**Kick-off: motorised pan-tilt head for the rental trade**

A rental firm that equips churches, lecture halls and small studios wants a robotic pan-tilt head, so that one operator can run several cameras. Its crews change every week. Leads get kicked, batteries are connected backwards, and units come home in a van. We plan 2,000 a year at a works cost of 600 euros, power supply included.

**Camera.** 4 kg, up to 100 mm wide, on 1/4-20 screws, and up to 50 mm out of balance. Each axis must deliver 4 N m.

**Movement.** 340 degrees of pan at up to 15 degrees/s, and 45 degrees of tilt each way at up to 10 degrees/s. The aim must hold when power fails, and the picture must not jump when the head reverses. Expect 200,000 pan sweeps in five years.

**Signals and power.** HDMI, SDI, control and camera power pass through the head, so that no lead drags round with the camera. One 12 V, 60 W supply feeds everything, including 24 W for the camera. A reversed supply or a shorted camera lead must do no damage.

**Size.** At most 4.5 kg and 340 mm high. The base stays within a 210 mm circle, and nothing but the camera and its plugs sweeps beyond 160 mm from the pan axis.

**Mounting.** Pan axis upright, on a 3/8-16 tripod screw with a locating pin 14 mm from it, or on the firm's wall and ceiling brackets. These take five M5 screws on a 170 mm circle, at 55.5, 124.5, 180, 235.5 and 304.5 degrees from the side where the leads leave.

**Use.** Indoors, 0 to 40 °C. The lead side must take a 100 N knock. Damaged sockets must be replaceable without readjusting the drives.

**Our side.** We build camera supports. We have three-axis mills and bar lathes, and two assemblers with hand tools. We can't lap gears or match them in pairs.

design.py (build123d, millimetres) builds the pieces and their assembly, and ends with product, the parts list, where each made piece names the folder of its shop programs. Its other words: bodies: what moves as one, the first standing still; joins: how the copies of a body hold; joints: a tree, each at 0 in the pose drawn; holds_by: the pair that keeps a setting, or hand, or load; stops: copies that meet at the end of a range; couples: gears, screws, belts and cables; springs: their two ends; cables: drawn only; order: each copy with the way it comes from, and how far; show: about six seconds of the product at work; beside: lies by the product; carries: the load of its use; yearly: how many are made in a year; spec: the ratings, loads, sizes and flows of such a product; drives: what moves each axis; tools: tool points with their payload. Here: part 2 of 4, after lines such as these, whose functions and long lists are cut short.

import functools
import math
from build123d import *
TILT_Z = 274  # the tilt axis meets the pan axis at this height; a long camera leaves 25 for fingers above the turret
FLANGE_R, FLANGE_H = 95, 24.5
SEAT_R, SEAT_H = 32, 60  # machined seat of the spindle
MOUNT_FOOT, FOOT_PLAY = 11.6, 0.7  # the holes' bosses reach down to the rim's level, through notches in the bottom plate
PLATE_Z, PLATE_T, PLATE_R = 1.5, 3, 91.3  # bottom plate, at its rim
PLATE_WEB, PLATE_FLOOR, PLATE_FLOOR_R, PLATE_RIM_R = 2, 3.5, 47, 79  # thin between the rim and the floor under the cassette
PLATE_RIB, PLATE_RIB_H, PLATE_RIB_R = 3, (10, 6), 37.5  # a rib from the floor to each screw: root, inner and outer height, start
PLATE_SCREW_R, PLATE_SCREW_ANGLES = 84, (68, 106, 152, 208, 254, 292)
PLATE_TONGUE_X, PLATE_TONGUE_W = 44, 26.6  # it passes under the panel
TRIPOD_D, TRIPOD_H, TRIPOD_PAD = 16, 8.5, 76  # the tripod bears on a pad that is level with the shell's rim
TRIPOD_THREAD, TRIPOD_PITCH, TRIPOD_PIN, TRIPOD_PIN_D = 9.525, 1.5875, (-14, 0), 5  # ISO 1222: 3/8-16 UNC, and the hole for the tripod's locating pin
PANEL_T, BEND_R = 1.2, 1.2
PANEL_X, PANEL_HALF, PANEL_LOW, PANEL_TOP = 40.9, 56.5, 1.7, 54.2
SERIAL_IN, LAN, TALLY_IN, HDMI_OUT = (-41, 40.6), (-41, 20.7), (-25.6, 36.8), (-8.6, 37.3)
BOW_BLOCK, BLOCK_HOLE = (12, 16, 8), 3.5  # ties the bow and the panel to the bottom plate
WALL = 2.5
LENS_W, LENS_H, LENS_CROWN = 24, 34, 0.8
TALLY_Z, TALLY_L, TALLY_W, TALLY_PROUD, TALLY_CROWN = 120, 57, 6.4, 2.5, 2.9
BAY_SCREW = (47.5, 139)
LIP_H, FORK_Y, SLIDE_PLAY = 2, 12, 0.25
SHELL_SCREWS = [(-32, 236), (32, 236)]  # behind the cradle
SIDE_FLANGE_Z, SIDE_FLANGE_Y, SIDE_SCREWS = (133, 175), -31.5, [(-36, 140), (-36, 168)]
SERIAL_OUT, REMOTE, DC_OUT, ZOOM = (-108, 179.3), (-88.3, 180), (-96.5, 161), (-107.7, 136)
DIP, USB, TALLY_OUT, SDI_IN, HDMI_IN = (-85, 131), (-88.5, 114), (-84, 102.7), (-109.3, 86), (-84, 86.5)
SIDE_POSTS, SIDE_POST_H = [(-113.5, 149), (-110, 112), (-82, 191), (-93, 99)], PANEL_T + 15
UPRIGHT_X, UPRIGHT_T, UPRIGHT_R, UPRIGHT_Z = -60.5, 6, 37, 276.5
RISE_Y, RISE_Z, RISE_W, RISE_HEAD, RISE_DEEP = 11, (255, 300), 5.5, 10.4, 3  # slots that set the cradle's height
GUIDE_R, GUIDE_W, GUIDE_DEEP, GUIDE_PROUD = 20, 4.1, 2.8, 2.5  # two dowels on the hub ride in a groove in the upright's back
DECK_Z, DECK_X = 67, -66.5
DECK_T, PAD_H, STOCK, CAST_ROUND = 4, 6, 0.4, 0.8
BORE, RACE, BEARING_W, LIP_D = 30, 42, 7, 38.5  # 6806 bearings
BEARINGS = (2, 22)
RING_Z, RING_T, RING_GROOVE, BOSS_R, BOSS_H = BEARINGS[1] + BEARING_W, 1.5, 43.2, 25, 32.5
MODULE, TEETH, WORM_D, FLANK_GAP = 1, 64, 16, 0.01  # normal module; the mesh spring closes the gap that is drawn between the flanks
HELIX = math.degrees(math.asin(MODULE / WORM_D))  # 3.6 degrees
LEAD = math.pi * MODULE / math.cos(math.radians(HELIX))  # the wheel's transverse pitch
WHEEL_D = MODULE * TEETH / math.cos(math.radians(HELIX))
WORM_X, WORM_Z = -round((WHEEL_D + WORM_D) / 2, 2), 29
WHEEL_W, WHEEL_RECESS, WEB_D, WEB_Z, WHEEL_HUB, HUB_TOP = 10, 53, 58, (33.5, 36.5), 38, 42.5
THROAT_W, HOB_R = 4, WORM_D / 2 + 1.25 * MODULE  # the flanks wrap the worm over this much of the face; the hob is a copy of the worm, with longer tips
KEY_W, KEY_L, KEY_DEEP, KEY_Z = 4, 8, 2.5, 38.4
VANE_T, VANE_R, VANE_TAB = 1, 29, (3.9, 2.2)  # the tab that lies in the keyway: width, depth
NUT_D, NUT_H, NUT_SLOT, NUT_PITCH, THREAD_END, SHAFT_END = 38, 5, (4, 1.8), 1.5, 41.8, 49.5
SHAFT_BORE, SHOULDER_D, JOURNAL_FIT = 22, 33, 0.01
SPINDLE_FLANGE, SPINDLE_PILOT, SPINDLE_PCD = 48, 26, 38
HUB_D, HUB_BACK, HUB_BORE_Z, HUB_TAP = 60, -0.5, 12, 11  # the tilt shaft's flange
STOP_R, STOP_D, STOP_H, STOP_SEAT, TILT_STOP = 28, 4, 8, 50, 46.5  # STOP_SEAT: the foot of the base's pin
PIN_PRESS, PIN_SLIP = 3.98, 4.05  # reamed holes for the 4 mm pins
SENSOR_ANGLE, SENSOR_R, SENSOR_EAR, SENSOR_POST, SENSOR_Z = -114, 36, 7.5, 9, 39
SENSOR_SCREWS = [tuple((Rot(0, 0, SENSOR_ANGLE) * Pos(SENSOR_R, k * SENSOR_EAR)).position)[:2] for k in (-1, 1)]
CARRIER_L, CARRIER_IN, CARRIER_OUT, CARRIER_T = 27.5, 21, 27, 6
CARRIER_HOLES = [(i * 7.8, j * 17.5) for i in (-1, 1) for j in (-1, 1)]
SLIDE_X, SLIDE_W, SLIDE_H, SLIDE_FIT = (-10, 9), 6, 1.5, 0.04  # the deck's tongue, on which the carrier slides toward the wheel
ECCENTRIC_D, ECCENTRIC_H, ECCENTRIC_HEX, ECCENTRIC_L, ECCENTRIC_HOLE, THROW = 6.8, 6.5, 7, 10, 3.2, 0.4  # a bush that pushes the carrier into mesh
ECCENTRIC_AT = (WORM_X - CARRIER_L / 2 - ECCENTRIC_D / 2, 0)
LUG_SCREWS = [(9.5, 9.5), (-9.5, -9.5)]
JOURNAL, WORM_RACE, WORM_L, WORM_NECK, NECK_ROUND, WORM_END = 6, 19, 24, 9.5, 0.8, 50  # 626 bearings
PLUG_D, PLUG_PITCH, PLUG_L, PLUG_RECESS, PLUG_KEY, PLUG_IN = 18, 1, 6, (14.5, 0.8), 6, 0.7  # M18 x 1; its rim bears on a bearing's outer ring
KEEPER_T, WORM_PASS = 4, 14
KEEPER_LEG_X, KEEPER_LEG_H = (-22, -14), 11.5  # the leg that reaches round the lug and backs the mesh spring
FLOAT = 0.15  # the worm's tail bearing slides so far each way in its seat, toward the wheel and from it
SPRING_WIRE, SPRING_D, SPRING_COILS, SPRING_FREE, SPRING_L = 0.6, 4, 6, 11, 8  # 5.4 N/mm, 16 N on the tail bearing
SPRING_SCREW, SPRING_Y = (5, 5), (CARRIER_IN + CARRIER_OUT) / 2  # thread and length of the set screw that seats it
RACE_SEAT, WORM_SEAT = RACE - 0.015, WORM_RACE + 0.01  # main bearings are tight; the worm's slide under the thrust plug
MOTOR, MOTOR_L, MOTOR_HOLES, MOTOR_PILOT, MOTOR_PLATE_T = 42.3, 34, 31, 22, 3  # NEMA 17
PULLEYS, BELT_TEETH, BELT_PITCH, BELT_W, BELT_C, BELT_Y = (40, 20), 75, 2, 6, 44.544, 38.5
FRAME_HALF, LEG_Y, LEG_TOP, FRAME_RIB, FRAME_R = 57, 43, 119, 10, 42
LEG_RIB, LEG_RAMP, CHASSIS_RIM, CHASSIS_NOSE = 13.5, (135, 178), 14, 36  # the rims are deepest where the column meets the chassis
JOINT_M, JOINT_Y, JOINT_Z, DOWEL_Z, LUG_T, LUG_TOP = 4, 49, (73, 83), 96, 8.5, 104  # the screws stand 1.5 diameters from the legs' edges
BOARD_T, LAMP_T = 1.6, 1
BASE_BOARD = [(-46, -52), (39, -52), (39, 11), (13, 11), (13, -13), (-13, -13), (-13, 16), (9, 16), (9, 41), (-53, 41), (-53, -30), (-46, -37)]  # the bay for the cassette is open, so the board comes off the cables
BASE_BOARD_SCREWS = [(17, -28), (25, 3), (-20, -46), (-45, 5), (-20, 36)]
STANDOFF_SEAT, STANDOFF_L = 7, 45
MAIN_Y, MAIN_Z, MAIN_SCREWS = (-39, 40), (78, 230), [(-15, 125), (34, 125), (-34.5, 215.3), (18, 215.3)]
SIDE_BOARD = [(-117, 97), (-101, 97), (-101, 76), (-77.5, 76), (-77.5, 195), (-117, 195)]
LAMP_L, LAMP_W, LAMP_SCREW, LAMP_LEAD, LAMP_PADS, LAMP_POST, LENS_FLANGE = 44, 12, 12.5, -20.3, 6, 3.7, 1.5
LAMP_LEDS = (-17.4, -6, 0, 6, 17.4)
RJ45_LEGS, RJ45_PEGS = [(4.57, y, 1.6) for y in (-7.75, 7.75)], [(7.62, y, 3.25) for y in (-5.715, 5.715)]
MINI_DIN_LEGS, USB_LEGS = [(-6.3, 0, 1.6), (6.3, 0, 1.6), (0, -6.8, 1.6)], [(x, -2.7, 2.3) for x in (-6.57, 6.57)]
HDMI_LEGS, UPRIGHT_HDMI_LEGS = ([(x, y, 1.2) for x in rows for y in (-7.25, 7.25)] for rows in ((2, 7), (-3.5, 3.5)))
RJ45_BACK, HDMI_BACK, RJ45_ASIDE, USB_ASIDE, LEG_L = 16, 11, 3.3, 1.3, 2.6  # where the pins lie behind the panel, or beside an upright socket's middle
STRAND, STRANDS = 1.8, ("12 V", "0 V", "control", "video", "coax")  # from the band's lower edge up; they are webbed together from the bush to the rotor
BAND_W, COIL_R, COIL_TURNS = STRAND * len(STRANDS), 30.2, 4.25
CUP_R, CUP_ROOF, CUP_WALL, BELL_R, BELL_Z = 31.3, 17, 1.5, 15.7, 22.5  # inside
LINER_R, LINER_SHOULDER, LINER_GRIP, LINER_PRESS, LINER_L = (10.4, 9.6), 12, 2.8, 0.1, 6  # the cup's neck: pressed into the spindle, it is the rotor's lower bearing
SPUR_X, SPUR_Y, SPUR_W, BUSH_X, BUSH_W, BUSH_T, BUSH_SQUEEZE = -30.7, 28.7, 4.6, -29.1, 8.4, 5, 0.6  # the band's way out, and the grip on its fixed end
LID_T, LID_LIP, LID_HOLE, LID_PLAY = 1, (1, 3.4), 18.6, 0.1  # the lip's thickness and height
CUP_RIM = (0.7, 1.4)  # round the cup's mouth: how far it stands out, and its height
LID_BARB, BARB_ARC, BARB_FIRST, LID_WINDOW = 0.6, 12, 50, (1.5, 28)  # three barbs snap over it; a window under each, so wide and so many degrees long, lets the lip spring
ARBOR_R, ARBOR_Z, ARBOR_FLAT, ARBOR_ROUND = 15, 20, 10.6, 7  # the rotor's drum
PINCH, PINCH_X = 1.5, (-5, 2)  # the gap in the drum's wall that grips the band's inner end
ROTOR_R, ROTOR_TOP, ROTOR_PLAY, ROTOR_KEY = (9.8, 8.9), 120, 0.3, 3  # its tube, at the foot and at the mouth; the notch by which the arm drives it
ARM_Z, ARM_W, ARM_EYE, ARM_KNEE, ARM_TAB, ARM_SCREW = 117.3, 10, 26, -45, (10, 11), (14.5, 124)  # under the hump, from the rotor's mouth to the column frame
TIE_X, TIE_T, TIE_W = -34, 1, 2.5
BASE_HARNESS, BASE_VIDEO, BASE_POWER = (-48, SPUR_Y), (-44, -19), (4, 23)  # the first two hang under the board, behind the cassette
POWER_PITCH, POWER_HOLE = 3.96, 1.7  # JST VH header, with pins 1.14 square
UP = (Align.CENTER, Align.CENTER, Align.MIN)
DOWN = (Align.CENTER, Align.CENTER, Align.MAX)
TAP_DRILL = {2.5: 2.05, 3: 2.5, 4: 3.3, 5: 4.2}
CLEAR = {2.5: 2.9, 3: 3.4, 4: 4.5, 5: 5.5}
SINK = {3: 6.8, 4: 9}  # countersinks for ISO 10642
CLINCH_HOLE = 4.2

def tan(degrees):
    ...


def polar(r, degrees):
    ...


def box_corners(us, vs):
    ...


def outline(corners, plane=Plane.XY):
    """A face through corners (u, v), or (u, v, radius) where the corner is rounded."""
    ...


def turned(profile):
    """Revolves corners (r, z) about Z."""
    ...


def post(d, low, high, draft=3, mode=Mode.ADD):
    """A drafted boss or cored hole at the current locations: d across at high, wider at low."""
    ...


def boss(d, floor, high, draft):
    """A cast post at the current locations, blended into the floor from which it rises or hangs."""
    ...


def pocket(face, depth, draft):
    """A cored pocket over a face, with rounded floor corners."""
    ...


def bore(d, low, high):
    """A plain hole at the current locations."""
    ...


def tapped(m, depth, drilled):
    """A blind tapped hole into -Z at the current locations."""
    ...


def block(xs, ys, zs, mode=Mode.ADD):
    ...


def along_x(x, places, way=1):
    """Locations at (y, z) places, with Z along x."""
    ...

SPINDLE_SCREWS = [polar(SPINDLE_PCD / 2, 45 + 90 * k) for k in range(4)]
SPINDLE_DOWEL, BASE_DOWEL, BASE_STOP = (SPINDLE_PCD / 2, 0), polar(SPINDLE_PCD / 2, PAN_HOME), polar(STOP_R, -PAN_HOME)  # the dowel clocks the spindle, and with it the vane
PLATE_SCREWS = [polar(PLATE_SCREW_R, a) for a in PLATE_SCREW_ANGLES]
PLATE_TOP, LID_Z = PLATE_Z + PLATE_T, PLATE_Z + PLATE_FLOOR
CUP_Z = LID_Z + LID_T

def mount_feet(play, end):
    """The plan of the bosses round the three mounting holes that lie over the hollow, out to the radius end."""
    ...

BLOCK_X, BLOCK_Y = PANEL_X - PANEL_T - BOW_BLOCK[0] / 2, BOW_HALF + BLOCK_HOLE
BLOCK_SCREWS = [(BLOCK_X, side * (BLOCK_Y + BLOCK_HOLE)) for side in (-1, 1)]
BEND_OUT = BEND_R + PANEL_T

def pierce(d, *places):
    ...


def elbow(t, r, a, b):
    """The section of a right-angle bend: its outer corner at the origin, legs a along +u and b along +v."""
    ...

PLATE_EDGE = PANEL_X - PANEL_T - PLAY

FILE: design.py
@functools.cache
def plate_casting():
    """Its underside is z = 0."""
    with BuildPart() as ribs:
        with BuildSketch(Plane.XY.offset(1)):
            for angle in PLATE_SCREW_ANGLES:
                with PolarLocations((PLATE_RIB_R + PLATE_RIM_R) / 2, 1, angle):
                    Rectangle(PLATE_RIM_R - PLATE_RIB_R, PLATE_RIB)
        extrude(amount=PLATE_RIB_H[0] - 1, taper=3)
        slope = [(PLATE_FLOOR_R, PLATE_RIB_H[0]), (PLATE_RIM_R + 1, PLATE_RIB_H[1]), (PLATE_RIM_R + 1, PLATE_RIB_H[0] + 1), (PLATE_FLOOR_R, PLATE_RIB_H[0] + 1)]
        revolve(outline(slope, Plane.XZ), Axis.Z, mode=Mode.SUBTRACT)
    with BuildPart() as plate:
        turned([(0, 0), (PLATE_R, 0), (PLATE_R - 0.2, PLATE_T), (PLATE_RIM_R - 1, PLATE_T), (PLATE_RIM_R - 4, PLATE_WEB), (PLATE_FLOOR_R + 6, PLATE_WEB), (PLATE_FLOOR_R, PLATE_FLOOR), (0, PLATE_FLOOR)])
        with BuildSketch(Plane.XY.offset(PLATE_T)):  # pads for the bow's blocks
            with Locations((BLOCK_X, -BLOCK_Y), (BLOCK_X, BLOCK_Y)):
                Rectangle(*BOW_BLOCK[:2])
        extrude(amount=1 - PLATE_T, taper=-20)
        split(bisect_by=Plane((PLATE_EDGE, 0, 0), z_dir=(-1, 0, -tan(3))))
        extrude(outline(box_corners((PLATE_EDGE - 2, PLATE_TONGUE_X), (-PLATE_TONGUE_W / 2, PLATE_TONGUE_W / 2))), PLATE_WEB, taper=2)
        for foot in mount_feet(FOOT_PLAY, FLANGE_R):
            extrude(foot, PLATE_T, taper=-3, mode=Mode.SUBTRACT)
        add(ribs.part)
        post(TRIPOD_PAD, 0, -PLATE_Z, 20)
        boss(TRIPOD_D, PLATE_FLOOR, TRIPOD_H, 3)
        post(TRIPOD_THREAD - 3, TRIPOD_H, -PLATE_Z, 2, Mode.SUBTRACT)
    return plate.part


def make_bottom_plate():
    with BuildPart() as plate:
        add(plate_casting())
        for d, place in ((TRIPOD_THREAD, (0, 0)), (TRIPOD_PIN_D, TRIPOD_PIN)):
            with Locations(place):
                bore(d, -PLATE_Z, TRIPOD_H)
        for m, places in ((4, PLATE_SCREWS), (3, BLOCK_SCREWS)):
            with Locations(*[Location((x, y, 0), (180, 0, 0)) for x, y in places]):
                CounterSinkHole(CLEAR[m] / 2, SINK[m] / 2, PLATE_T, 90)
    return plate.part


# ================================================================ Chassis and frame, in their decks' coordinates

def on_frame(places):
    """From the product's (y, z) to the tilt deck's (x, y)."""
    return [(z - TILT_Z, y) for y, z in places]


CARRIER_SCREWS, SLIDE_ENDS = [(WORM_X + x, y) for x, y in CARRIER_HOLES], [WORM_X + x for x in SLIDE_X]
JOINT_SCREWS = [(side * JOINT_Y, z) for side in (-1, 1) for z in JOINT_Z]
JOINT_DOWELS = [(side * JOINT_Y, DOWEL_Z) for side in (-1, 1)]
FRAME_PADS, FRAME_STANDOFFS = on_frame(SHELL_SCREWS + SIDE_SCREWS + [ARM_SCREW]), on_frame(MAIN_SCREWS + [BAY_SCREW])
END_STOCK = 1.1


def cast_deck():
    """What both castings carry: the bearing boss, the carrier's tongue, and posts for the carrier, its eccentric, the sensor and the stop pin."""
    turned([(0, 1), (BOSS_R + 2, 1), (BOSS_R + 1.8, DECK_T), (BOSS_R, DECK_T, 1), (BOSS_R - 0.5, BOSS_H), (0, BOSS_H)])
    with Locations(*CARRIER_SCREWS, ECCENTRIC_AT):
        boss(8, DECK_T, PAD_H + STOCK, 5)
    extrude(outline(box_corners(SLIDE_ENDS, (-SLIDE_W / 2 - STOCK, SLIDE_W / 2 + STOCK)), Plane.XY.offset(PAD_H + SLIDE_H)), DECK_T - 1 - PAD_H - SLIDE_H, taper=-4)
    with Locations(*SENSOR_SCREWS):
        boss(5.5, DECK_T, SENSOR_POST, 4)
    with Locations((STOP_R, 0)):
        post(7.5, DECK_T - 1, STOP_H, 4)
    extrude(outline(box_corners((BOSS_R - 3, STOP_R), (-3.9, 3.9)), Plane.XY.offset(DECK_T - 1)), STOP_H - DECK_T + 1, taper=4)
    post(RACE - 2 * STOCK - 2 * BOSS_H * tan(1.2), BOSS_H + 1, BEARINGS[0] + STOCK, 1.2, Mode.SUBTRACT)
    post(LIP_D - 4 * STOCK, BEARINGS[0] + 1, 0, 5, Mode.SUBTRACT)


def machine_deck():
    bore(LIP_D, 0, BOSS_H)
    bore(RACE_SEAT, BEARINGS[0], BOSS_H)
    bore(RING_GROOVE, RING_Z, RING_Z + RING_T + 0.1)
    with Locations((0, 0, BOSS_H - 0.5)):
        Cone(RACE_SEAT / 2, RACE_SEAT / 2 + 0.5, 0.5, align=UP, mode=Mode.SUBTRACT)
    with Locations(*CARRIER_SCREWS, ECCENTRIC_AT):
        bore(10, PAD_H, PAD_H + 1)
        bore(3, 0, PAD_H)
    for way in (-1, 1):
        block((SLIDE_ENDS[0] - 1, SLIDE_ENDS[1] + 1), (way * SLIDE_W / 2, way * SLIDE_W), (PAD_H, PAD_H + SLIDE_H), Mode.SUBTRACT)
    with Locations(*SENSOR_SCREWS):
        bore(2.5, 0, SENSOR_POST)
    with Locations((STOP_R, 0)):
        bore(PIN_PRESS, 0, STOP_H)


@functools.cache
def chassis_casting():
    def plan(inset, end):
        half = [(end, inset - FRAME_HALF), (-34 - inset / 5, inset - FRAME_HALF, 10 - inset), (CHASSIS_NOSE - inset, inset * 0.68 - 28, 14 - inset)]
        return outline(half + [(c[0], -c[1], *c[2:]) for c in reversed(half)])

    end, high = DECK_X - END_STOCK, LUG_TOP - DECK_Z
    with BuildPart() as gusset:
        extrude(outline([(DECK_X, FRAME_HALF - 3.2), (-36, FRAME_HALF - 3.2), (-36, FRAME_HALF - 0.2), (DECK_X, FRAME_HALF - 0.2)]), high - 6, taper=1)
        split(bisect_by=Plane((-47, 0, CHASSIS_RIM), z_dir=(-1, 0, -0.7)))  # the worm's pulley comes off over it
    with BuildPart() as chassis:
        extrude(plan(0, end), CHASSIS_RIM, taper=1.5)
        add(pocket(Pos(0, 0, DECK_T) * plan(3.4, end - 5), CHASSIS_RIM, 1.5), mode=Mode.SUBTRACT)
        extrude(outline(box_corners((0, 3.2), (-40.5, 40.5)), Plane.XY.offset(DECK_T - 1)), CHASSIS_RIM - DECK_T + 1, taper=1.5)  # ties the boss to the rims
        lug = extrude(outline([(end, LEG_Y - 0.5), (DECK_X + LUG_T, LEG_Y - 0.5, 1.5), (DECK_X + LUG_T, FRAME_HALF - 0.2), (end, FRAME_HALF - 0.2)]), high, taper=1)
        add([mirror(lug, Plane.XZ, mode=Mode.PRIVATE), gusset.part, mirror(gusset.part, Plane.XZ, mode=Mode.PRIVATE)])
        cast_deck()
    return chassis.part


def make_turret_chassis():
    with BuildPart() as chassis:
        add(chassis_casting())
        machine_deck()
        split(bisect_by=Plane.YZ.offset(DECK_X))
        for d, places in ((JOINT_M, JOINT_SCREWS), (PIN_PRESS, JOINT_DOWELS)):
            with Locations(*along_x(DECK_X, [(y, z - DECK_Z) for y, z in places])):
                bore(d, 0, LUG_T + 1)
    return chassis.part


@functools.cache
def frame_casting():
    low, leg = DECK_Z - TILT_Z, LEG_TOP - TILT_Z

    def plan(inset, end):
        half = [(end, 1.35 * inset - FRAME_HALF), (-32 - inset * 0.4, 1.35 * inset - FRAME_HALF, 8 - inset), (-18 - inset * 0.4, inset - FRAME_R, 6 + inset), (FRAME_R - inset, inset - FRAME_R, FRAME_R - inset - 0.5)]
        return outline(half + [(c[0], -c[1], *c[2:]) for c in reversed(half)])

    with BuildPart() as frame:
        extrude(plan(0, low), LEG_RIB, taper=1)
        add(pocket(Pos(0, 0, DECK_T) * plan(2.8, low - 5), LEG_RIB, 1.5), mode=Mode.SUBTRACT)
        start, stop = (z - TILT_Z for z in LEG_RAMP)
        extrude(outline([(start, LEG_RIB), (stop, FRAME_RIB), (FRAME_R, FRAME_RIB), (FRAME_R, LEG_RIB)], Plane.XZ), FRAME_HALF, both=True, mode=Mode.SUBTRACT)
        gap = [z - TILT_Z + way * 3 for z, way in zip(SIDE_FLANGE_Z, (-1, 1))]  # the panel's flange passes the rim here
        extrude(Pos(0, 0, DECK_T) * outline([(gap[0], -60), (gap[1], -60), (gap[1], -50), (gap[0], -50)]), FRAME_RIB, taper=-15, mode=Mode.SUBTRACT)
        half = [(low - 5, -LEG_Y), (leg, -LEG_Y, 4), (leg, -9, 2), (leg + 12, -9, 4)]  # arch over the pan motor, with a notch for the harness
        extrude(outline(half + [(c[0], -c[1], *c[2:]) for c in reversed(half)]), FRAME_RIB, taper=-4, mode=Mode.SUBTRACT)
        extrude(Pos(0, 0, DECK_T - 1) * outline([(leg + 15, -18), (-64, -18), (-64, -14.5), (leg + 15, -14.5)]), FRAME_RIB - DECK_T + 1, taper=4)
        cast_deck()
        with Locations(*FRAME_PADS):
            boss(7, DECK_T, PAD_H, 5)
        with Locations(*FRAME_STANDOFFS):
            boss(7, DECK_T, STANDOFF_SEAT, 5)
    return frame.part


def make_column_frame():
    with BuildPart() as frame:
        add(frame_casting())
        machine_deck()
        for d, places in ((3, FRAME_PADS + FRAME_STANDOFFS), (CLEAR[JOINT_M], on_frame(JOINT_SCREWS)), (PIN_SLIP, on_frame(JOINT_DOWELS))):
            with Locations(*places):
                bore(d, 0, STANDOFF_SEAT)
    return frame.part


# ================================================================ Shafts and gears

JOURNAL_D = BORE - JOURNAL_FIT
SEAT_LEVEL, HUB_FACE = SEAT_H - DECK_Z, DECK_X - UPRIGHT_X
SPINDLE_TOP, SPINDLE_LOW, PILOT_D = SEAT_LEVEL + 6, SEAT_LEVEL - 3, SPINDLE_PILOT - 0.04

RELIEF = (JOURNAL_D / 2 - 0.3, BEARINGS[0], BEARINGS[0] + 1)  # at the shoulder: r, from z, to z
KEYWAY = (KEY_Z - KEY_L / 2, SHAFT_END + KEY_W)


def journal_profile(low, flange):
    """(r, z) from the threaded end down to the bearings' shoulder, and out along the flange at low."""
    r, shoulder = JOURNAL_D / 2, SHOULDER_D / 2
    return [(r - 0.8, SHAFT_END), (r, SHAFT_END - 0.8), (r, BEARINGS[0]), (shoulder, BEARINGS[0]), (shoulder, low), (flange / 2, low)]


def relief():
    revolve(outline(box_corners((RELIEF[0], BORE / 2 + 0.1), RELIEF[1:]), Plane.XZ), Axis.Z, mode=Mode.SUBTRACT)


def keyway():
    """It runs out through the thread, for the vane's tab."""
    with BuildSketch(Plane.YZ.offset(BORE / 2 - KEY_DEEP)) as slot:
        with Locations((0, sum(KEYWAY) / 2)):
            SlotOverall(KEYWAY[1] - KEYWAY[0], KEY_W, rotation=90)
    extrude(slot.sketch, KEY_DEEP, mode=Mode.SUBTRACT)


def make_pan_spindle():
    r, top, low, pilot = SHAFT_BORE / 2, SPINDLE_TOP, SPINDLE_LOW, PILOT_D / 2
    with BuildPart() as spindle:
        turned([(r, SHAFT_END - 0.8), (r + 0.8, SHAFT_END), *journal_profile(top, SPINDLE_FLANGE), (SPINDLE_FLANGE / 2, SEAT_LEVEL),
                (pilot, SEAT_LEVEL), (pilot, low + 0.4), (pilot - 0.4, low), (r + 0.4, low), (r, low + 0.4)])
        relief()
        keyway()
        with Locations(*SPINDLE_SCREWS):
            bore(4, SEAT_LEVEL, top)
        with Locations(SPINDLE_DOWEL):
            bore(PIN_SLIP, SEAT_LEVEL, top)
    return spindle.part


LINER_Z = (DECK_Z + SPINDLE_LOW, DECK_Z + SPINDLE_LOW + LINER_L)
RIM_R, RIM_Z = CUP_R + CUP_WALL + CUP_RIM[0], CUP_Z + CUP_RIM[1]


def spur_plan(grow, end):
    """The channel that leaves the cup at a tangent, with the bush's pocket across it."""
    with BuildSketch(Plane.XY.offset(CUP_Z)) as plan:
        with Locations((end / 2, SPUR_Y)):
            Rectangle(-end, SPUR_W + 2 * grow)
        with Locations((BUSH_X + BUSH_T / 2, SPUR_Y)):
            Rectangle(BUSH_T + 0.2 + 2 * grow, BUSH_W + 2 * grow)
    return plan.sketch


@functools.cache
def cassette_room():
    """All that the mould's core fills."""
    with BuildPart() as room:
        turned([(0, CUP_Z), (CUP_R, CUP_Z), (CUP_R - 0.2, CUP_ROOF, 0.5), (BELL_R + 0.1, CUP_ROOF, 1), (BELL_R, BELL_Z, 0.5), (LINER_R[0], BELL_Z, 2), (LINER_R[1], LINER_Z[1]), (0, LINER_Z[1])])
        extrude(spur_plan(0, SPUR_X - 1), CUP_ROOF - CUP_Z, taper=0.6)
    return room.part


def make_cable_cassette():
    """The fixed cup round the coil, with a bell over the rotor's drum and a neck that is pressed into the spindle."""
    (low, top), grip, roof, bell = LINER_Z, (SHAFT_BORE + LINER_PRESS) / 2, CUP_ROOF + CUP_WALL, BELL_R + CUP_WALL
    with BuildPart() as cassette:
        turned([(0, CUP_Z), (RIM_R, CUP_Z), (RIM_R - 0.02, RIM_Z), (CUP_R + CUP_WALL, RIM_Z), (CUP_R + CUP_WALL - 0.2, roof, 2), (bell + 0.1, roof, 0.8), (bell, BELL_Z + CUP_WALL, 2), (LINER_SHOULDER + 0.3, BELL_Z + CUP_WALL, 0.8),
                (LINER_SHOULDER, low), (grip, low), (grip, low + LINER_GRIP), (grip - 0.35, top), (0, top)])
        extrude(spur_plan(CUP_WALL, BUSH_X), roof - CUP_Z, taper=0.6)
        add(cassette_room(), mode=Mode.SUBTRACT)
    return cassette.part


def lid_sectors(corners, arc):
    """A section in (r, z), swept through arc degrees at each barb."""
    with BuildPart() as sectors:
        for k in range(3):
            revolve(Rot(0, 0, BARB_FIRST + 120 * k - arc / 2) * outline(corners, Plane.XZ), Axis.Z, arc)
    return sectors.part


def lid_windows():
    edge = RIM_R + LID_PLAY + 0.1
    return lid_sectors([(edge - LID_WINDOW[0], LID_Z), (edge + 0.05, LID_Z), (edge, RIM_Z), (edge - LID_WINDOW[0] + 0.05, RIM_Z)], LID_WINDOW[1])

def make_cassette_lid():
    """The smooth floor on which the band's edge slides. Its lip snaps over the cup's rim, and keeps coil and rotor in until the bottom plate backs it."""
    inner, tip, top = RIM_R + LID_PLAY, RIM_R - LID_BARB, CUP_Z + LID_LIP[1]
    with BuildPart() as lid:
        turned([(0, LID_Z), (inner + LID_LIP[0], LID_Z), (inner + LID_LIP[0] - 0.1, top), (inner, top), (inner, CUP_Z), (0, CUP_Z)])
        add(lid_windows(), mode=Mode.SUBTRACT)
        add(lid_sectors([(inner + 0.3, RIM_Z), (inner + 0.3, top - 0.1), (inner - 0.1, top - 0.1), (tip, RIM_Z + 0.4), (tip, RIM_Z)], BARB_ARC))
        block((SPUR_X - CUP_R, -SPUR_X / 3), (SPUR_Y - BUSH_W, 2 * CUP_R), (CUP_Z, CUP_ROOF), Mode.SUBTRACT)
        extrude(spur_plan(CUP_WALL, BUSH_X), -LID_T)
        bore(LID_HOLE, LID_Z, CUP_Z)
    return lid.part


ARBOR_ENTRY = 180 - math.degrees(math.asin((ARBOR_FLAT - ARBOR_ROUND) / (ARBOR_R - ARBOR_ROUND)))  # where the wall leaves the circle for its flat
ARBOR_TURN = 90 - 360 * COIL_TURNS - ARBOR_ENTRY


def arbor_face():
    """The drum's wall turns in on a flat and passes inside its own other end; the band is pinched between the two."""
    r, inner, jaw, x = ARBOR_R, ARBOR_R - CUP_WALL, ARBOR_FLAT + PINCH, polar(ARBOR_R - ARBOR_ROUND, ARBOR_ENTRY)[0]
    nose, heel = (PINCH_X[0], math.sqrt(r**2 - PINCH_X[0] ** 2)), (math.sqrt(inner**2 - jaw**2), jaw)
    with BuildSketch() as face:
        with BuildLine():
            Polyline((x, ARBOR_FLAT - CUP_WALL), (PINCH_X[1], ARBOR_FLAT - CUP_WALL), (PINCH_X[1], ARBOR_FLAT), (x, ARBOR_FLAT))
            RadiusArc((x, ARBOR_FLAT), polar(r, ARBOR_ENTRY), -ARBOR_ROUND)
            ThreePointArc(polar(r, ARBOR_ENTRY), (0, -r), nose)
            Polyline(nose, (PINCH_X[0], jaw), heel)
            ThreePointArc(heel, (0, -inner), polar(inner, ARBOR_ENTRY))
            RadiusArc(polar(inner, ARBOR_ENTRY), (x, ARBOR_FLAT - CUP_WALL), ARBOR_ROUND - CUP_WALL)
        make_face()
        fillet([v for v in face.vertices() if min(abs(v.X - end) for end in PINCH_X) < 0.01], 0.6)
    return face.sketch


def make_cassette_rotor():
    """The drum on which the band winds, and the tube that carries its strands up the spindle; between pinch and tie nothing moves against it."""
    (foot, mouth), deck = ROTOR_R, ARBOR_Z + CUP_WALL
    with BuildPart() as rotor:
        extrude(Location((0, 0, ARBOR_Z), (0, 0, ARBOR_TURN)) * arbor_face(), CUP_Z + ROTOR_PLAY - ARBOR_Z)
        draft(rotor.faces().filter_by(Plane.XY, reverse=True), Plane.XY.offset(ARBOR_Z), -0.55)
        turned([(ARBOR_R + 0.2, ARBOR_Z), (ARBOR_R + 0.2, deck, 0.5), (foot, deck, 1), (mouth, ROTOR_TOP, 0.4), (mouth - CUP_WALL, ROTOR_TOP, 0.9), (foot - CUP_WALL, ARBOR_Z, 0.7)])
        with BuildSketch(Plane.XY.offset(ARM_Z - ROTOR_PLAY)):
            with Locations((mouth, 0)):
                Rectangle(4 * CUP_WALL, ROTOR_KEY)
        extrude(amount=ROTOR_TOP - ARM_Z + ROTOR_PLAY, taper=-0.6, mode=Mode.SUBTRACT)
    return rotor.part


ARM_EDGE, ARM_TAB_Y = DECK_X + BEND_OUT, [ARM_SCREW[0] + way * ARM_TAB[0] / 2 for way in (-1, 1)]


def arm_face():
    """As far as its tab's bend. The eye is the rotor's upper bearing, and its tongue drives it."""
    half, (near, far), eye = ARM_W / 2, ARM_TAB_Y, ROTOR_R[1] + ROTOR_PLAY
    with BuildSketch() as face:
        add(outline([(0, -half), (ARM_KNEE, -half, 5), (ARM_KNEE - half - near, near, 3), (ARM_EDGE, near), (ARM_EDGE, far), (ARM_KNEE + half - far + 3, far, 5), (ARM_KNEE + 3, half, 3), (0, half)]))
        Circle(ARM_EYE / 2)
        pierce(2 * eye, (0, 0))
        with Locations((eye, 0)):
            Rectangle(2 * CUP_WALL, ROTOR_KEY - ROTOR_PLAY)
    return face.sketch


def make_cassette_arm():
    """Screwed to the column frame; the band is tied to it."""
    with BuildPart() as arm:
        extrude(Pos(0, 0, ARM_Z) * arm_face(), PANEL_T)
        section = Plane((DECK_X, ARM_TAB_Y[1], ARM_Z), x_dir=(1, 0, 0), z_dir=(0, -1, 0))
        extrude(outline(elbow(PANEL_T, BEND_R, BEND_OUT + 0.5, ARM_TAB[1]), section), ARM_TAB[0])
        with Locations(*along_x(DECK_X, [ARM_SCREW])):
            bore(CLEAR[3], 0, PANEL_T)
    return arm.part


def bush_corners():
    """In the product's (y, z), about the band's middle."""
    half = [((BUSH_W + BUSH_SQUEEZE) / 2, CUP_ROOF), ((BUSH_W + BUSH_SQUEEZE) / 2, CUP_Z), (STRAND / 2, CUP_Z), (STRAND / 2, CUP_Z + BAND_W + ROTOR_PLAY)]
    return half + [(-y, z) for y, z in reversed(half)]


def make_cable_bush():
    """Slit to go over the band; its pocket squeezes it shut."""
    with BuildPart() as bush:
        extrude(outline(bush_corners()), BUSH_T)
    return bush.part


GUIDE_DOWELS = [(GUIDE_R, 0), (-GUIDE_R, 0)]
STOP_SWEEP, STOP_NOTCH = TILT_STOP - 2, STOP_D + 2


def make_tilt_shaft():
    r = SHAFT_BORE / 2
    with BuildPart() as shaft:
        turned([(0, HUB_BORE_Z), (r, HUB_BORE_Z), (r, SHAFT_END), *journal_profile(HUB_BACK, HUB_D), (HUB_D / 2, HUB_FACE + 0.4), (HUB_D / 2 - 0.4, HUB_FACE), (0, HUB_FACE)])
        relief()
        keyway()
        with BuildSketch(Plane.XY.offset(HUB_FACE)):
            SlotArc(Edge.make_circle(STOP_R, start_angle=-STOP_SWEEP, end_angle=STOP_SWEEP), STOP_NOTCH)
        extrude(amount=HUB_BACK - HUB_FACE, dir=(0, 0, 1), mode=Mode.SUBTRACT)
        with Locations(*[Location((0, y, HUB_FACE), (180, 0, 0)) for y in (-RISE_Y, RISE_Y)]):
            tapped(5, HUB_TAP, HUB_TAP + 2.5)
        with Locations(*GUIDE_DOWELS):
            bore(PIN_PRESS, HUB_FACE, HUB_BACK)
    return shaft.part


OUTER_SPACER = (LIP_D - 0.5, RACE - 0.1, BEARINGS[1] - BEARINGS[0] - BEARING_W)  # bore, outside, length
THRUST_RING = (BORE + 0.1, 34, WEB_Z[0] - RING_Z)
INNER_SPACER = (*THRUST_RING[:2], OUTER_SPACER[2])
SPACER_COLLAR, SPACER_LEAD = (OUTER_SPACER[0] - 0.5, 3), 0.6  # diameter and length of the collar; chamfers of the bore


def sleeve(inner, outer, length):
    with BuildPart() as ring:
        Cylinder(outer / 2, length, align=UP)
        bore(inner, 0, length)
    return ring.part


def make_outer_spacer():
    return sleeve(*OUTER_SPACER)


def make_inner_spacer():
    """Its collar keeps it within 0.25 of the axis until the shaft comes through."""
    r, outer, collar, length = INNER_SPACER[0] / 2, INNER_SPACER[1] / 2, SPACER_COLLAR[0] / 2, INNER_SPACER[2]
    half = [(r, SPACER_LEAD), (r + SPACER_LEAD, 0), (outer, 0), (outer, (length - SPACER_COLLAR[1]) / 2), (collar, (length - SPACER_COLLAR[1]) / 2)]
    with BuildPart() as spacer:
        turned(half + [(u, length - z) for u, z in reversed(half)])
    return spacer.part


def make_thrust_ring():
    return sleeve(*THRUST_RING)


WHEEL_BORE, WHEEL_KEY = BORE + 0.02, BORE / 2 + 1.8


def throat_rise(up):
    """How much less deep the hob cuts so far above or below the worm's axis."""
    return HOB_R - math.sqrt(HOB_R**2 - min(abs(up), THROAT_W / 2) ** 2)


def wheel_teeth(up):
    """The wheel's section so far above the worm's axis: involute, with a tooth on +x, and fuller by as much as the hob falls away."""
    fuller = throat_rise(up) * tan(20)
    pitch, pressure = WHEEL_D / 2, math.atan(tan(20) / math.cos(math.radians(HELIX)))
    base, root, tip = pitch * math.cos(pressure), pitch - 1.25 * MODULE + throat_rise(up), pitch + MODULE
    involute = lambda a: math.tan(a) - a
    half = lambda r: 90 / TEETH + math.degrees(involute(pressure) - involute(math.acos(base / r)) + fuller / pitch)
    edges = []
    for k in range(TEETH):
        at = lambda r, side, k=k: polar(r, 360 * k / TEETH + side * half(r))
        edges += [Edge.make_three_point_arc(at(root, -1), at(pitch, -1), at(tip, -1)), Edge.make_line(at(tip, -1), at(tip, 1)),
                  Edge.make_three_point_arc(at(tip, 1), at(pitch, 1), at(root, 1)), Edge.make_line(at(root, 1), at(root, -1, k + 1))]
    return Location((0, 0, WORM_Z + up), (0, 0, math.degrees(up / pitch * tan(HELIX)))) * Wire(edges)


def make_worm_wheel():
    """The hobbed throat, 0.22 deep, wraps the worm at full centre distance. Each flank bears on a line 4 long: 280 MPa on one tooth at 4 N m, 395 at the peak."""
    low, high, r = WORM_Z - WHEEL_W / 2, WORM_Z + WHEEL_W / 2, WHEEL_BORE / 2
    with BuildPart() as wheel:
        add(Solid.make_loft([wheel_teeth(k - WHEEL_W / 2) for k in range(WHEEL_W + 1)]))
        turned([(0, high - 1), (WEB_D / 2, high - 1), (WEB_D / 2, WEB_Z[1]), (WHEEL_HUB / 2, WEB_Z[1]), (WHEEL_HUB / 2, HUB_TOP), (0, HUB_TOP)])
        bore(WHEEL_RECESS, low, WEB_Z[0])
        bore(WHEEL_BORE, low, HUB_TOP)
        with Locations((0, 0, WEB_Z[0])):
            Cone(r + 0.4, r, 0.4, align=UP, mode=Mode.SUBTRACT)
        block((0, WHEEL_KEY), (-KEY_W / 2, KEY_W / 2), (low, HUB_TOP), Mode.SUBTRACT)
    return wheel.part


WORM_TIP, WORM_ROOT = WORM_D / 2 + MODULE, WORM_D / 2 - 1.25 * MODULE
WORM_GAP = LEAD / 2 + FLANK_GAP - 2 * 1.25 * MODULE * tan(20)  # width of the groove at its root
WORM_SEATS, WORM_TAIL = (PLUG_IN - CARRIER_IN, CARRIER_IN), PLUG_IN - CARRIER_OUT
WORM_JOURNAL, PULLEY_SEAT, JOURNAL_END, FLAT_DEEP, FLAT_L = JOURNAL + 0.005, JOURNAL - 0.02, CARRIER_OUT + 1, 0.5, 8


def worm_profile(stock=0.0):
    j, p, neck, half = WORM_JOURNAL / 2 + stock, PULLEY_SEAT / 2 + stock, WORM_NECK / 2, WORM_L / 2
    return [(p - 0.4, WORM_END), (p, WORM_END - 0.4), (p, JOURNAL_END + 0.3), (j, JOURNAL_END), (j, WORM_SEATS[1]),
            (neck, WORM_SEATS[1]), (neck, half, NECK_ROUND), (WORM_ROOT, half), (WORM_TIP, half - 1.5),
            (WORM_TIP, 1.5 - half), (WORM_ROOT, -half), (neck, -half, NECK_ROUND), (neck, WORM_SEATS[0]), (j, WORM_SEATS[0]), (j, WORM_TAIL + 0.4), (j - 0.4, WORM_TAIL)]


def make_worm():
    """Single start, right hand."""
    over = WORM_TIP + 0.2
    mouth = WORM_GAP / 2 + (over - WORM_ROOT) * tan(20)
    section = outline([(WORM_ROOT, -WORM_GAP / 2), (over, -mouth), (over, mouth), (WORM_ROOT, WORM_GAP / 2)], Plane.XZ)
    groove = Solid.sweep(section, Edge.make_helix(LEAD, LEAD, WORM_D / 2), is_frenet=True)
    with BuildPart() as worm:
        turned([(0, WORM_END), *worm_profile(), (0, WORM_TAIL)])
        for k in range(-5, 5):
            add(Pos(0, 0, k * LEAD) * groove, mode=Mode.SUBTRACT)
        block((-JOURNAL, JOURNAL), (-JOURNAL, FLAT_DEEP - JOURNAL / 2), (WORM_END - FLAT_L, WORM_END), Mode.SUBTRACT)
    return worm.part


def carrier_section():
    """In (y, z) about the worm's axis."""
    low, top = PAD_H - WORM_Z, CARRIER_L / 2
    half = [(CARRIER_OUT, low), (CARRIER_OUT, top), (CARRIER_IN, top), (CARRIER_IN, low + CARRIER_T + 0.5), (CARRIER_IN - 0.5, low + CARRIER_T)]
    return half + [(-y, z) for y, z in reversed(half)]


CARRIER_HOLE, SLIDE_DEEP = 3.6, SLIDE_H + 0.3  # the holes leave the eccentric 0.3 each way


def make_worm_carrier():
    """The worm pivots in the bearing at its pulley; the tail bearing's seat is oblong, and the mesh spring reaches it through the lug."""
    with BuildPart() as carrier:
        extrude(outline(carrier_section(), Plane.YZ), CARRIER_L / 2, both=True)
        with BuildSketch(Plane.XZ):
            Circle(WORM_SEAT / 2)
            with Locations(*LUG_SCREWS):
                Circle(1.5)
        extrude(amount=CARRIER_OUT, both=True, mode=Mode.SUBTRACT)
        with BuildSketch(Plane.XZ.offset(CARRIER_IN)):
            SlotCenterToCenter(2 * FLOAT, WORM_SEAT)
        extrude(amount=CARRIER_OUT - CARRIER_IN, mode=Mode.SUBTRACT)
        with Locations(*along_x(0, [(-SPRING_Y, 0)], -1)):
            bore(TAP_DRILL[SPRING_SCREW[0]], 0, CARRIER_L / 2)
        with Locations(*CARRIER_HOLES):
            bore(CARRIER_HOLE, PAD_H - WORM_Z, PAD_H - WORM_Z + CARRIER_T)
        with Locations((0, 0, PAD_H - WORM_Z)):
            Box(CARRIER_L, SLIDE_W + SLIDE_FIT, SLIDE_DEEP, align=UP, mode=Mode.SUBTRACT)
    return carrier.part


def make_mesh_eccentric():
    """A bush with its hole off centre, dropped in beside the carrier and clamped by a plain screw. Its hexagon feeds the carrier in until the tail bearing floats in the middle of its seat."""
    with BuildPart() as eccentric:
        Cylinder(ECCENTRIC_D / 2, ECCENTRIC_H, align=UP)
        extrude(*hexagon(ECCENTRIC_HEX, ECCENTRIC_H, ECCENTRIC_L))
        with Locations((0, -THROW)):
            bore(ECCENTRIC_HOLE, 0, ECCENTRIC_L)
    return eccentric.part


KEEPER_SCREWS = [(x, -z) for x, z in LUG_SCREWS]  # as the plates on the lugs see them
MOTOR_SCREWS = [(i * MOTOR_HOLES / 2, j * MOTOR_HOLES / 2) for i in (-1, 1) for j in (-1, 1)]
BELT_TAKE_UP = 2


def motor_plate_face():
    lug, half = CARRIER_L / 2, MOTOR / 2
    with BuildSketch() as face:
        side = [(lug, -lug, 2), (-lug, -lug, 3), (half - BELT_C, -half, 3), (-half - BELT_C - 1, -half, 3)]
        add(outline(side + [(x, -y, r) for x, y, r in reversed(side)]))
        pierce(WORM_PASS, (0, 0))
        pierce(CLEAR[3], *KEEPER_SCREWS)
        with Locations((-BELT_C, 0)):
            SlotCenterToCenter(BELT_TAKE_UP, MOTOR_PILOT + 0.3, mode=Mode.SUBTRACT)
            with Locations(*MOTOR_SCREWS):
                SlotCenterToCenter(BELT_TAKE_UP, CLEAR[3], mode=Mode.SUBTRACT)
    return face.sketch


def make_motor_plate():
    with BuildPart() as plate:
        extrude(motor_plate_face(), MOTOR_PLATE_T)
    return plate.part


def keeper_section():
    """In (x, z), with the worm along z."""
    out, inside = KEEPER_LEG_X
    return [(out, 0), (CARRIER_L / 2, 0), (CARRIER_L / 2, KEEPER_T), (inside, KEEPER_T), (inside, KEEPER_LEG_H), (out, KEEPER_LEG_H)]


KEEPER_SPRING_Z = CARRIER_OUT + KEEPER_T - SPRING_Y


def make_spring_keeper():
    """An angle: its plate is tapped for the thrust plug, its leg for the screw behind the mesh spring."""
    with BuildPart() as keeper:
        extrude(outline(keeper_section(), Plane.XZ), CARRIER_L / 2, both=True)
        bore(PLUG_D, 0, KEEPER_T)
        with Locations(*KEEPER_SCREWS):
            bore(CLEAR[3], 0, KEEPER_T)
        with Locations(*along_x(0, [(0, KEEPER_SPRING_Z)])):
            bore(SPRING_SCREW[0], *KEEPER_LEG_X)
    return keeper.part


def make_mesh_spring():
    """Through the worm as a lever it gives 32 N at the mesh, and the belt's pull 13 more: as much as parts the teeth at 4 N m. 
    The float takes 0.15 of centre distance; on its back stop the pair has 0.065 of backlash, so it can't bind."""
    return sleeve(SPRING_D - 2 * SPRING_WIRE, SPRING_D, SPRING_L)


def make_thrust_plug():
    """Screwed in until the worm has no end play, about 40 N; it then takes the thrust solidly. Its rim is z = 0."""
    r = PLUG_D / 2
    with BuildPart() as plug:
        turned([(0, -PLUG_L), (r, -PLUG_L), (r, -0.5), (r - 0.5, 0), (0, 0)])
        bore(PLUG_RECESS[0], -PLUG_RECESS[1], 0)
        extrude(*hexagon(PLUG_KEY, -PLUG_L, 0), mode=Mode.SUBTRACT)
    return plug.part


def vane_face():
    """Half of it is wide, so the sensor tells on which side of home the joint stands. Its tab clocks it in the keyway, and makes it the nut's tab washer."""
    with BuildSketch() as face:
        Circle(VANE_R)
        with PolarLocations(VANE_R, 1, SENSOR_ANGLE - 90):
            Rectangle(2 * VANE_R, 3 * VANE_R, mode=Mode.SUBTRACT)
        Circle(WHEEL_HUB / 2)
        pierce(BORE + 0.2, (0, 0))
        with Locations((BORE / 2, 0)):
            Rectangle(2 * VANE_TAB[1], VANE_TAB[0])
    return face.sketch


def make_home_vane():
    with BuildPart() as vane:
        extrude(vane_face(), VANE_T)
    return vane.part


# ================================================================ Lenses and boards

LAMP_SCREWS = [(-LAMP_SCREW, 0), (LAMP_SCREW, 0)]
LAMP_SEAT = -LENS_FLANGE - LAMP_POST


def lamp_posts(root):
    with Locations(*LAMP_SCREWS):
        post(4.4, root, LAMP_SEAT, 1)
        post(1.7, LAMP_SEAT, LAMP_SEAT + 6.2, 0.5, Mode.SUBTRACT)


def make_hub_lens():
    """Its flange is bonded to the cover's inside, at z = 0."""
    dome = (LENS_H / 2) ** 2 / (2 * LENS_CROWN)
    with BuildPart() as lens:
        with BuildSketch():
            Ellipse(LENS_H / 2 - 0.15, LENS_W / 2 - 0.15)
        extrude(amount=WALL + LENS_CROWN)
        with BuildSketch(Plane.XZ):
            with BuildLine():
                crown = CenterArc((0, WALL + LENS_CROWN - 0.3 - dome), dome, 90, -7)
                Polyline(crown @ 1, ((crown @ 1).X, 5), (0, 5), crown @ 0)
            make_face()
        revolve(axis=Axis.Z, mode=Mode.SUBTRACT)
        with BuildSketch():
            RectangleRounded(LENS_H + 6, LENS_W + 5, LENS_W / 2)
        extrude(amount=-LENS_FLANGE)
        with BuildSketch(Plane.XY.offset(-LENS_FLANGE)):
            Ellipse(LENS_H / 2 - 1.6, LENS_W / 2 - 1.6)
        extrude(amount=WALL, mode=Mode.SUBTRACT)
        lamp_posts(1.2)
    return lens.part


def make_tally_lens():
    """A land at z = 0 is bonded to the cover; the rest of the flange slides under the turret shell."""
    high = WALL + TALLY_PROUD
    with BuildPart() as lens:
        with BuildSketch(Plane.XY.offset(-SLIDE_PLAY)):
            SlotOverall(TALLY_L - 0.3, TALLY_W - 0.3)
        extrude(amount=high + SLIDE_PLAY, taper=1)
        fillet(lens.faces().sort_by(Axis.Z)[-1].edges(), TALLY_CROWN)
        with BuildSketch(Plane.XY.offset(-SLIDE_PLAY)):
            RectangleRounded(TALLY_L + 4, LAMP_W, 2)
        extrude(amount=SLIDE_PLAY - LENS_FLANGE)
        block((-TALLY_L / 2, TALLY_L / 2), (-LAMP_W / 2, -LIP_H - 0.4), (-SLIDE_PLAY, 0))
        with BuildSketch(Plane.XY.offset(-LENS_FLANGE)):
            SlotOverall(2 * LAMP_SCREW - 5.5, 3)
            with Locations((-LAMP_SCREW - 8.3, 0), (LAMP_SCREW + 8.3, 0)):
                SlotOverall(11, 3)
        extrude(amount=high + LENS_FLANGE - 2, taper=2, mode=Mode.SUBTRACT)
        with Locations(*[(x, 0, high - 3.5) for x in LAMP_LEDS]):  # a hollow lenslet over each LED spreads its light along the bar
            Sphere(1.9, arc_size1=45, align=None, mode=Mode.SUBTRACT)
        lamp_posts(0.2 - LENS_FLANGE)
        with Locations(*LAMP_SCREWS):
            post(1.6, LAMP_SEAT + 6, high - 2, 0.5, Mode.SUBTRACT)
    return lens.part


# Each board as seen from its parts' side: corners, holes, their diameter, thickness.
BOARDS = {"base": (BASE_BOARD, BASE_BOARD_SCREWS, 3.2, BOARD_T),
          "main": ([(-y, z) for y, z in box_corners(MAIN_Y, MAIN_Z)], [(-y, z) for y, z in MAIN_SCREWS], 3.2, BOARD_T),
          "column": (SIDE_BOARD, SIDE_POSTS, 3.2, BOARD_T),
          "lamp": (box_corners((-LAMP_L / 2, LAMP_L / 2), (-LAMP_W / 2, LAMP_W / 2)), LAMP_SCREWS, 2.4, LAMP_T)}
SERIAL_IN_PINS, HDMI_OUT_PINS = (PANEL_X - RJ45_BACK, SERIAL_IN[0]), (PANEL_X - HDMI_BACK, HDMI_OUT[0])
SERIAL_OUT_PINS, USB_PINS = (SERIAL_OUT[0] + RJ45_ASIDE, SERIAL_OUT[1]), (USB[0], USB[1] + USB_ASIDE)
SOCKET_HOLES = {"base": [(SERIAL_IN_PINS, RJ45_LEGS + RJ45_PEGS), (HDMI_OUT_PINS, HDMI_LEGS), (BASE_POWER, [(0, k * POWER_PITCH / 2, POWER_HOLE) for k in (-1, 1)])],
                "column": [(SERIAL_OUT_PINS, [(-x, y, d) for x, y, d in RJ45_LEGS + RJ45_PEGS]), (REMOTE, MINI_DIN_LEGS), (ZOOM, MINI_DIN_LEGS), (USB_PINS, USB_LEGS), (HDMI_IN, UPRIGHT_HDMI_LEGS)]}


def board_face(name):
    corners, holes, d, _ = BOARDS[name]
    with BuildSketch() as face:
        add(outline([(*c, 1) for c in corners]))
        pierce(d, *holes)
        for (x, y), socket in SOCKET_HOLES.get(name, []):
            for u, v, hole in socket:
                pierce(hole, (x + u, y + v))
    return face.sketch


def bare_board(name):
    with BuildPart() as board:
        extrude(board_face(name), BOARDS[name][3])
    return board.part


def make_base_board():
    return bare_board("base")


def make_main_board():
    return bare_board("main")


def make_column_board():
    return bare_board("column")


def make_lamp_board():
    return bare_board("lamp")


# ================================================================ Bought: drive parts and fasteners

def make_inner_ring(d, outside, width):
    return sleeve(d, d + (outside - d) * 0.32, width)


def make_outer_ring(d, outside, width):
    """With its shields."""
    shield, land, r = d / 2 + (outside - d) * 0.16 + 0.15, outside / 2 - (outside - d) * 0.17, outside / 2
    with BuildPart() as ring:
        turned([(shield, 0.3), (land, 0.3), (land, 0), (r - 0.3, 0), (r, 0.3), (r, width - 0.3), (r - 0.3, width), (land, width), (land, width - 0.3), (shield, width - 0.3)])
    return ring.part


def make_lock_nut():
    with BuildPart() as nut:
        add(sleeve(BORE, NUT_D, NUT_H))
        with PolarLocations(NUT_D / 2, 6):
            Box(2 * NUT_SLOT[1], NUT_SLOT[0], NUT_H, align=UP, mode=Mode.SUBTRACT)
    return nut.part


def make_snap_ring():
    with BuildPart() as ring:
        add(sleeve(LIP_D, RING_GROOVE - 0.05, RING_T))
        block((0, RACE), (-3, 3), (0, RING_T), Mode.SUBTRACT)
    return ring.part


def make_key():
    with BuildPart() as key:
        with BuildSketch():
            SlotOverall(KEY_L, KEY_W, rotation=90)
        extrude(amount=KEY_W)
    return key.part


def make_pin(length):
    r = STOP_D / 2
    with BuildPart() as pin:
        turned([(0, 0), (r - 0.4, 0), (r, 0.4), (r, length - 0.4), (r - 0.4, length), (0, length)])
    return pin.part


def motor_block(low, high):
    with BuildPart() as part:
        block((-MOTOR / 2, MOTOR / 2), (-MOTOR / 2, MOTOR / 2), (low, high))
        chamfer(part.edges().filter_by(Axis.Z), 4.5)
    return part.part


def make_motor_caps():
    with BuildPart() as caps:
        add([motor_block(-8, 0), motor_block(-MOTOR_L, 9 - MOTOR_L)])
        Cylinder(MOTOR_PILOT / 2, 2, align=UP)
        bore(5.2, -7, 2)
        with Locations(*MOTOR_SCREWS):
            bore(3, -4.5, 0)
    return caps.part


def make_motor_stator():
    return motor_block(9 - MOTOR_L, -8)


def make_motor_shaft():
    with BuildPart() as shaft:
        turned([(0, -6.8), (2.5, -6.8), (2.5, 23.7), (2.2, 24), (0, 24)])
        block((-3, 3), (-3, FLAT_DEEP - 2.5), (9, 24), Mode.SUBTRACT)
    return shaft.part


PULLEY_R = [n * BELT_PITCH / (2 * math.pi) for n in PULLEYS]
BELT_LEAN = math.asin((PULLEY_R[0] - PULLEY_R[1]) / BELT_C)
BELT_LAND, BELT_BACK, PULLEY_HUB, PULLEY_L = 0.254, 0.38, 7, 16
BELT_RUN, BELT_WRAP = BELT_C * math.cos(BELT_LEAN), PULLEY_R[1] * (math.pi - 2 * BELT_LEAN)


def belt_point(s, h):
    """The point s along the pitch line from the top of the large pulley, and h outside it."""
    (big, small), lean = PULLEY_R, BELT_LEAN
    if s < BELT_RUN:
        return (big + h) * math.sin(lean) + s * math.cos(lean), (big + h) * math.cos(lean) - s * math.sin(lean)
    if (s := s - BELT_RUN) < BELT_WRAP:
        x, y = polar(small + h, math.degrees(math.pi / 2 - lean - s / small))
        return BELT_C + x, y
    if (s := s - BELT_WRAP) < BELT_RUN:
        return BELT_C + (small + h) * math.sin(lean) - s * math.cos(lean), -(small + h) * math.cos(lean) - s * math.sin(lean)
    return polar(big + h, math.degrees(lean - math.pi / 2 - (s - BELT_RUN) / big))


def make_belt():
    tooth = [(-0.6, 0), (-0.3, 0.68), (0.3, 0.68), (0.6, 0)]
    inside = [belt_point((k + 0.5) * BELT_PITCH + u, -BELT_LAND - h) for k in range(BELT_TEETH) for u, h in tooth]
    a, b = belt_point(0, BELT_BACK), belt_point(BELT_RUN, BELT_BACK)
    with BuildPart() as belt:
        with BuildLine() as back:
            Line(a, b)
            ThreePointArc(b, (BELT_C + PULLEY_R[1] + BELT_BACK, 0), (b[0], -b[1]))
            Line((b[0], -b[1]), (a[0], -a[1]))
            ThreePointArc((a[0], -a[1]), (-PULLEY_R[0] - BELT_BACK, 0), a)
        extrude(Face(back.wire(), [Wire.make_polygon(inside)]), BELT_W / 2, both=True)
    return belt.part


PULLEY_SIZES = [(JOURNAL, 18, 28, -90), (5, 16, 16, 90)]  # bore, hub, flange, angle of the second set screw


def make_pulley(k):
    """The hub's end lies on z = 0; the set screw toward -y bears on the shaft's flat."""
    r, teeth, (shaft, hub, flange, second) = PULLEY_R[k] - BELT_LAND, PULLEYS[k], PULLEY_SIZES[k]
    x, y = belt_point((math.ceil(BELT_RUN / BELT_PITCH) + 1.5 if k else BELT_TEETH - 0.5) * BELT_PITCH, 0)
    with BuildPart() as pulley:
        with BuildSketch(Plane.XY.offset(PULLEY_HUB)):
            Circle(r)
            with PolarLocations(r, teeth, math.degrees(math.atan2(y, x - k * BELT_C))):
                Rectangle(1.5, 1.2, mode=Mode.SUBTRACT)
        extrude(amount=PULLEY_L - PULLEY_HUB)
        Cylinder(hub / 2, PULLEY_HUB, align=UP)
        with Locations((0, 0, PULLEY_HUB), (0, 0, PULLEY_L - 1)):
            Cylinder(flange / 2, 1, align=UP)
        bore(shaft, 0, PULLEY_L)
        with Locations(*[set_screw_at(turn, 0) for turn in (0, second)]):
            bore(3, 0, hub)
    return pulley.part


def set_screw_at(turn, r):
    return Rot(0, 0, turn) * Location((0, -r, PULLEY_HUB / 2), (90, 0, 0))


def make_home_sensor():
    """In its deck's coordinates, lying along +x; the vane passes its slot."""
    slot = HUB_TOP + VANE_T / 2
    with BuildPart() as sensor:
        block((VANE_R - 5, SENSOR_R + 2.5), (-3, 3), (SENSOR_Z, slot + 4))
        block((0, VANE_R + 2), (-3, 3), (slot - 1.5, slot + 1.5), Mode.SUBTRACT)
        with BuildSketch(Plane.XY.offset(SENSOR_Z)):
            with Locations((SENSOR_R, 0)):
                SlotCenterToCenter(2 * SENSOR_EAR, 5.6, rotation=90)
        extrude(amount=2)
        with Locations((SENSOR_R, -SENSOR_EAR), (SENSOR_R, SENSOR_EAR)):
            bore(CLEAR[2.5], SENSOR_Z, slot)
    return sensor.part


HEADS = {"ISO4762": {3: (5.5, 3, 2.5), 4: (7, 4, 3)}, "ISO7380": {5: (9.5, 2.75, 3)}, "ISO10642": {3: (6.72, 1.86, 2), 4: (8.96, 2.48, 2.5)},
         "ISO7045": {2.5: (5, 2.1, 0), 3: (5.6, 2.4, 0)}, "TAPPING": {2.2: (4.2, 1.8, 0), 2.9: (5.5, 2.4, 0)}}  # across, high, key

@functools.cache
def make_screw(kind, d, length):
    across, high, key = HEADS[kind][d]
    r, top = across / 2, 0 if kind == "ISO10642" else high
    head = {"ISO4762": [(d / 2, 0), (r, 0), (r, high - 0.4), (r - 0.4, high)], "ISO10642": [(d / 2, -high), (r, 0)],
            "ISO7380": [(d / 2, 0), (r, 0), (r, 0.4), (r * 0.75, high * 0.75), (r * 0.4, high)]}.get(kind, [(d / 2, 0), (r, 0), (r, high * 0.55, high * 0.5), (r * 0.55, high)])
    point = 0.8 * d if kind == "TAPPING" else 0.12 * d
    with BuildPart() as screw:
        turned([(0, -length), (d / 2 - min(point, 0.4 * d), -length), (d / 2, point - length), *head, (0, top)])
        with BuildSketch(Plane.XY.offset(top)):
            if key:
                RegularPolygon(key / 2, 6, major_radius=False)
            else:
                Rectangle(d, d / 4)
                Rectangle(d / 4, d)
        extrude(amount=-0.55 * high, mode=Mode.SUBTRACT)
    return screw.part


SEMS_L, SEMS_WASHER = 8, (5.6, 1, 0.3)  # length under the head; the spring washer's diameter, thickness and split


def make_sems_screw():
    """An M3 pan head screw whose spring lock washer is captive on its shank. The washer is pressed flat, and bears on z = 0."""
    across, thick, gap = SEMS_WASHER
    with BuildPart() as screw:
        Cylinder(across / 2, thick, align=UP)
        with Locations(Location((across / 2, 0, thick / 2), (30, 0, 0))):
            Box(across, gap, 4 * thick, mode=Mode.SUBTRACT)
        with Locations((0, 0, thick)):
            add(make_screw("ISO7045", 3, SEMS_L))
    return screw.part


def make_set_screw(d, length):
    r, point = d / 2, 0.12 * d
    with BuildPart() as screw:
        turned([(0, -length), (r - point, -length), (r, point - length), (r, 0), (0, 0)])
        with BuildSketch():
            RegularPolygon(d / 4, 6, major_radius=False)
        extrude(amount=-2, mode=Mode.SUBTRACT)
    return screw.part


def hexagon(flats, low, high):
    with BuildSketch(Plane.XY.offset(low)) as section:
        RegularPolygon(flats / 2, 6, major_radius=False)
    return section.sketch, high - low


def make_standoff(m, flats, length):
    with BuildPart() as standoff:
        extrude(*hexagon(flats, 0, length))
        Cylinder(m / 2, 6, align=DOWN)
        bore(m, length - 6, length)
    return standoff.part


def make_clinch_nut():
    with BuildPart() as nut:
        turned([(1.5, -0.9), (CLINCH_HOLE / 2, -0.9), (CLINCH_HOLE / 2, 0), (3.15, 0), (3.15, 1.5), (1.5, 1.5)])
    return nut.part


def make_weld_post():
    with BuildPart() as stud:
        turned([(0, PANEL_T), (2.9, PANEL_T), (2.9, PANEL_T + 0.8), (2.5, PANEL_T + 0.8), (2.5, SIDE_POST_H), (0, SIDE_POST_H)])
        bore(3, SIDE_POST_H - 8, SIDE_POST_H)
    return stud.part


def make_cable_tie():
    """Drawn tight round the arm, whose underside is z = 0, and the band on it."""
    width, height = ARM_W + 0.2, PANEL_T + STRAND
    with BuildPart() as tie:
        with BuildSketch(Plane.YZ):
            with Locations((0, height / 2)):
                RectangleRounded(width + 2 * TIE_T, height + 2 * TIE_T, TIE_T)
                Rectangle(width, height, mode=Mode.SUBTRACT)
            with Locations((-width / 2 - TIE_T - 1.4, height / 2)):
                Rectangle(3, 4)
        extrude(amount=TIE_W / 2, both=True)
    return tie.part


# ================================================================ Bought: connectors. The panel's front is z = 0; plugs come from +z.

PROUD = 0.3
LAN_LAMP, LAN_LAMPS = (2.7, 1.7), [(4.55, 3.45), (-4.55, 3.45)]  # beside the Ethernet jack's latch


def shell_box(size, depth, front=PROUD):
    block((-size[0] / 2, size[0] / 2), (-size[1] / 2, size[1] / 2), (-depth, front))


def legs_back(holes):
    """The legs of an upright socket."""
    for x, y, hole in holes:
        with Locations((x, y, 0.5 - SIDE_POST_H)):
            Cylinder(hole / 2 - 0.15, LEG_L + 0.5, align=DOWN)


def legs_down(holes, back, root, board):
    """The legs of a socket that lies on its board, from y = root."""
    for u, v, hole in holes:
        with Locations(Location((v, root, u - back), (90, 0, 0))):
            Cylinder(hole / 2 - 0.15, root - board + LEG_L, align=UP)
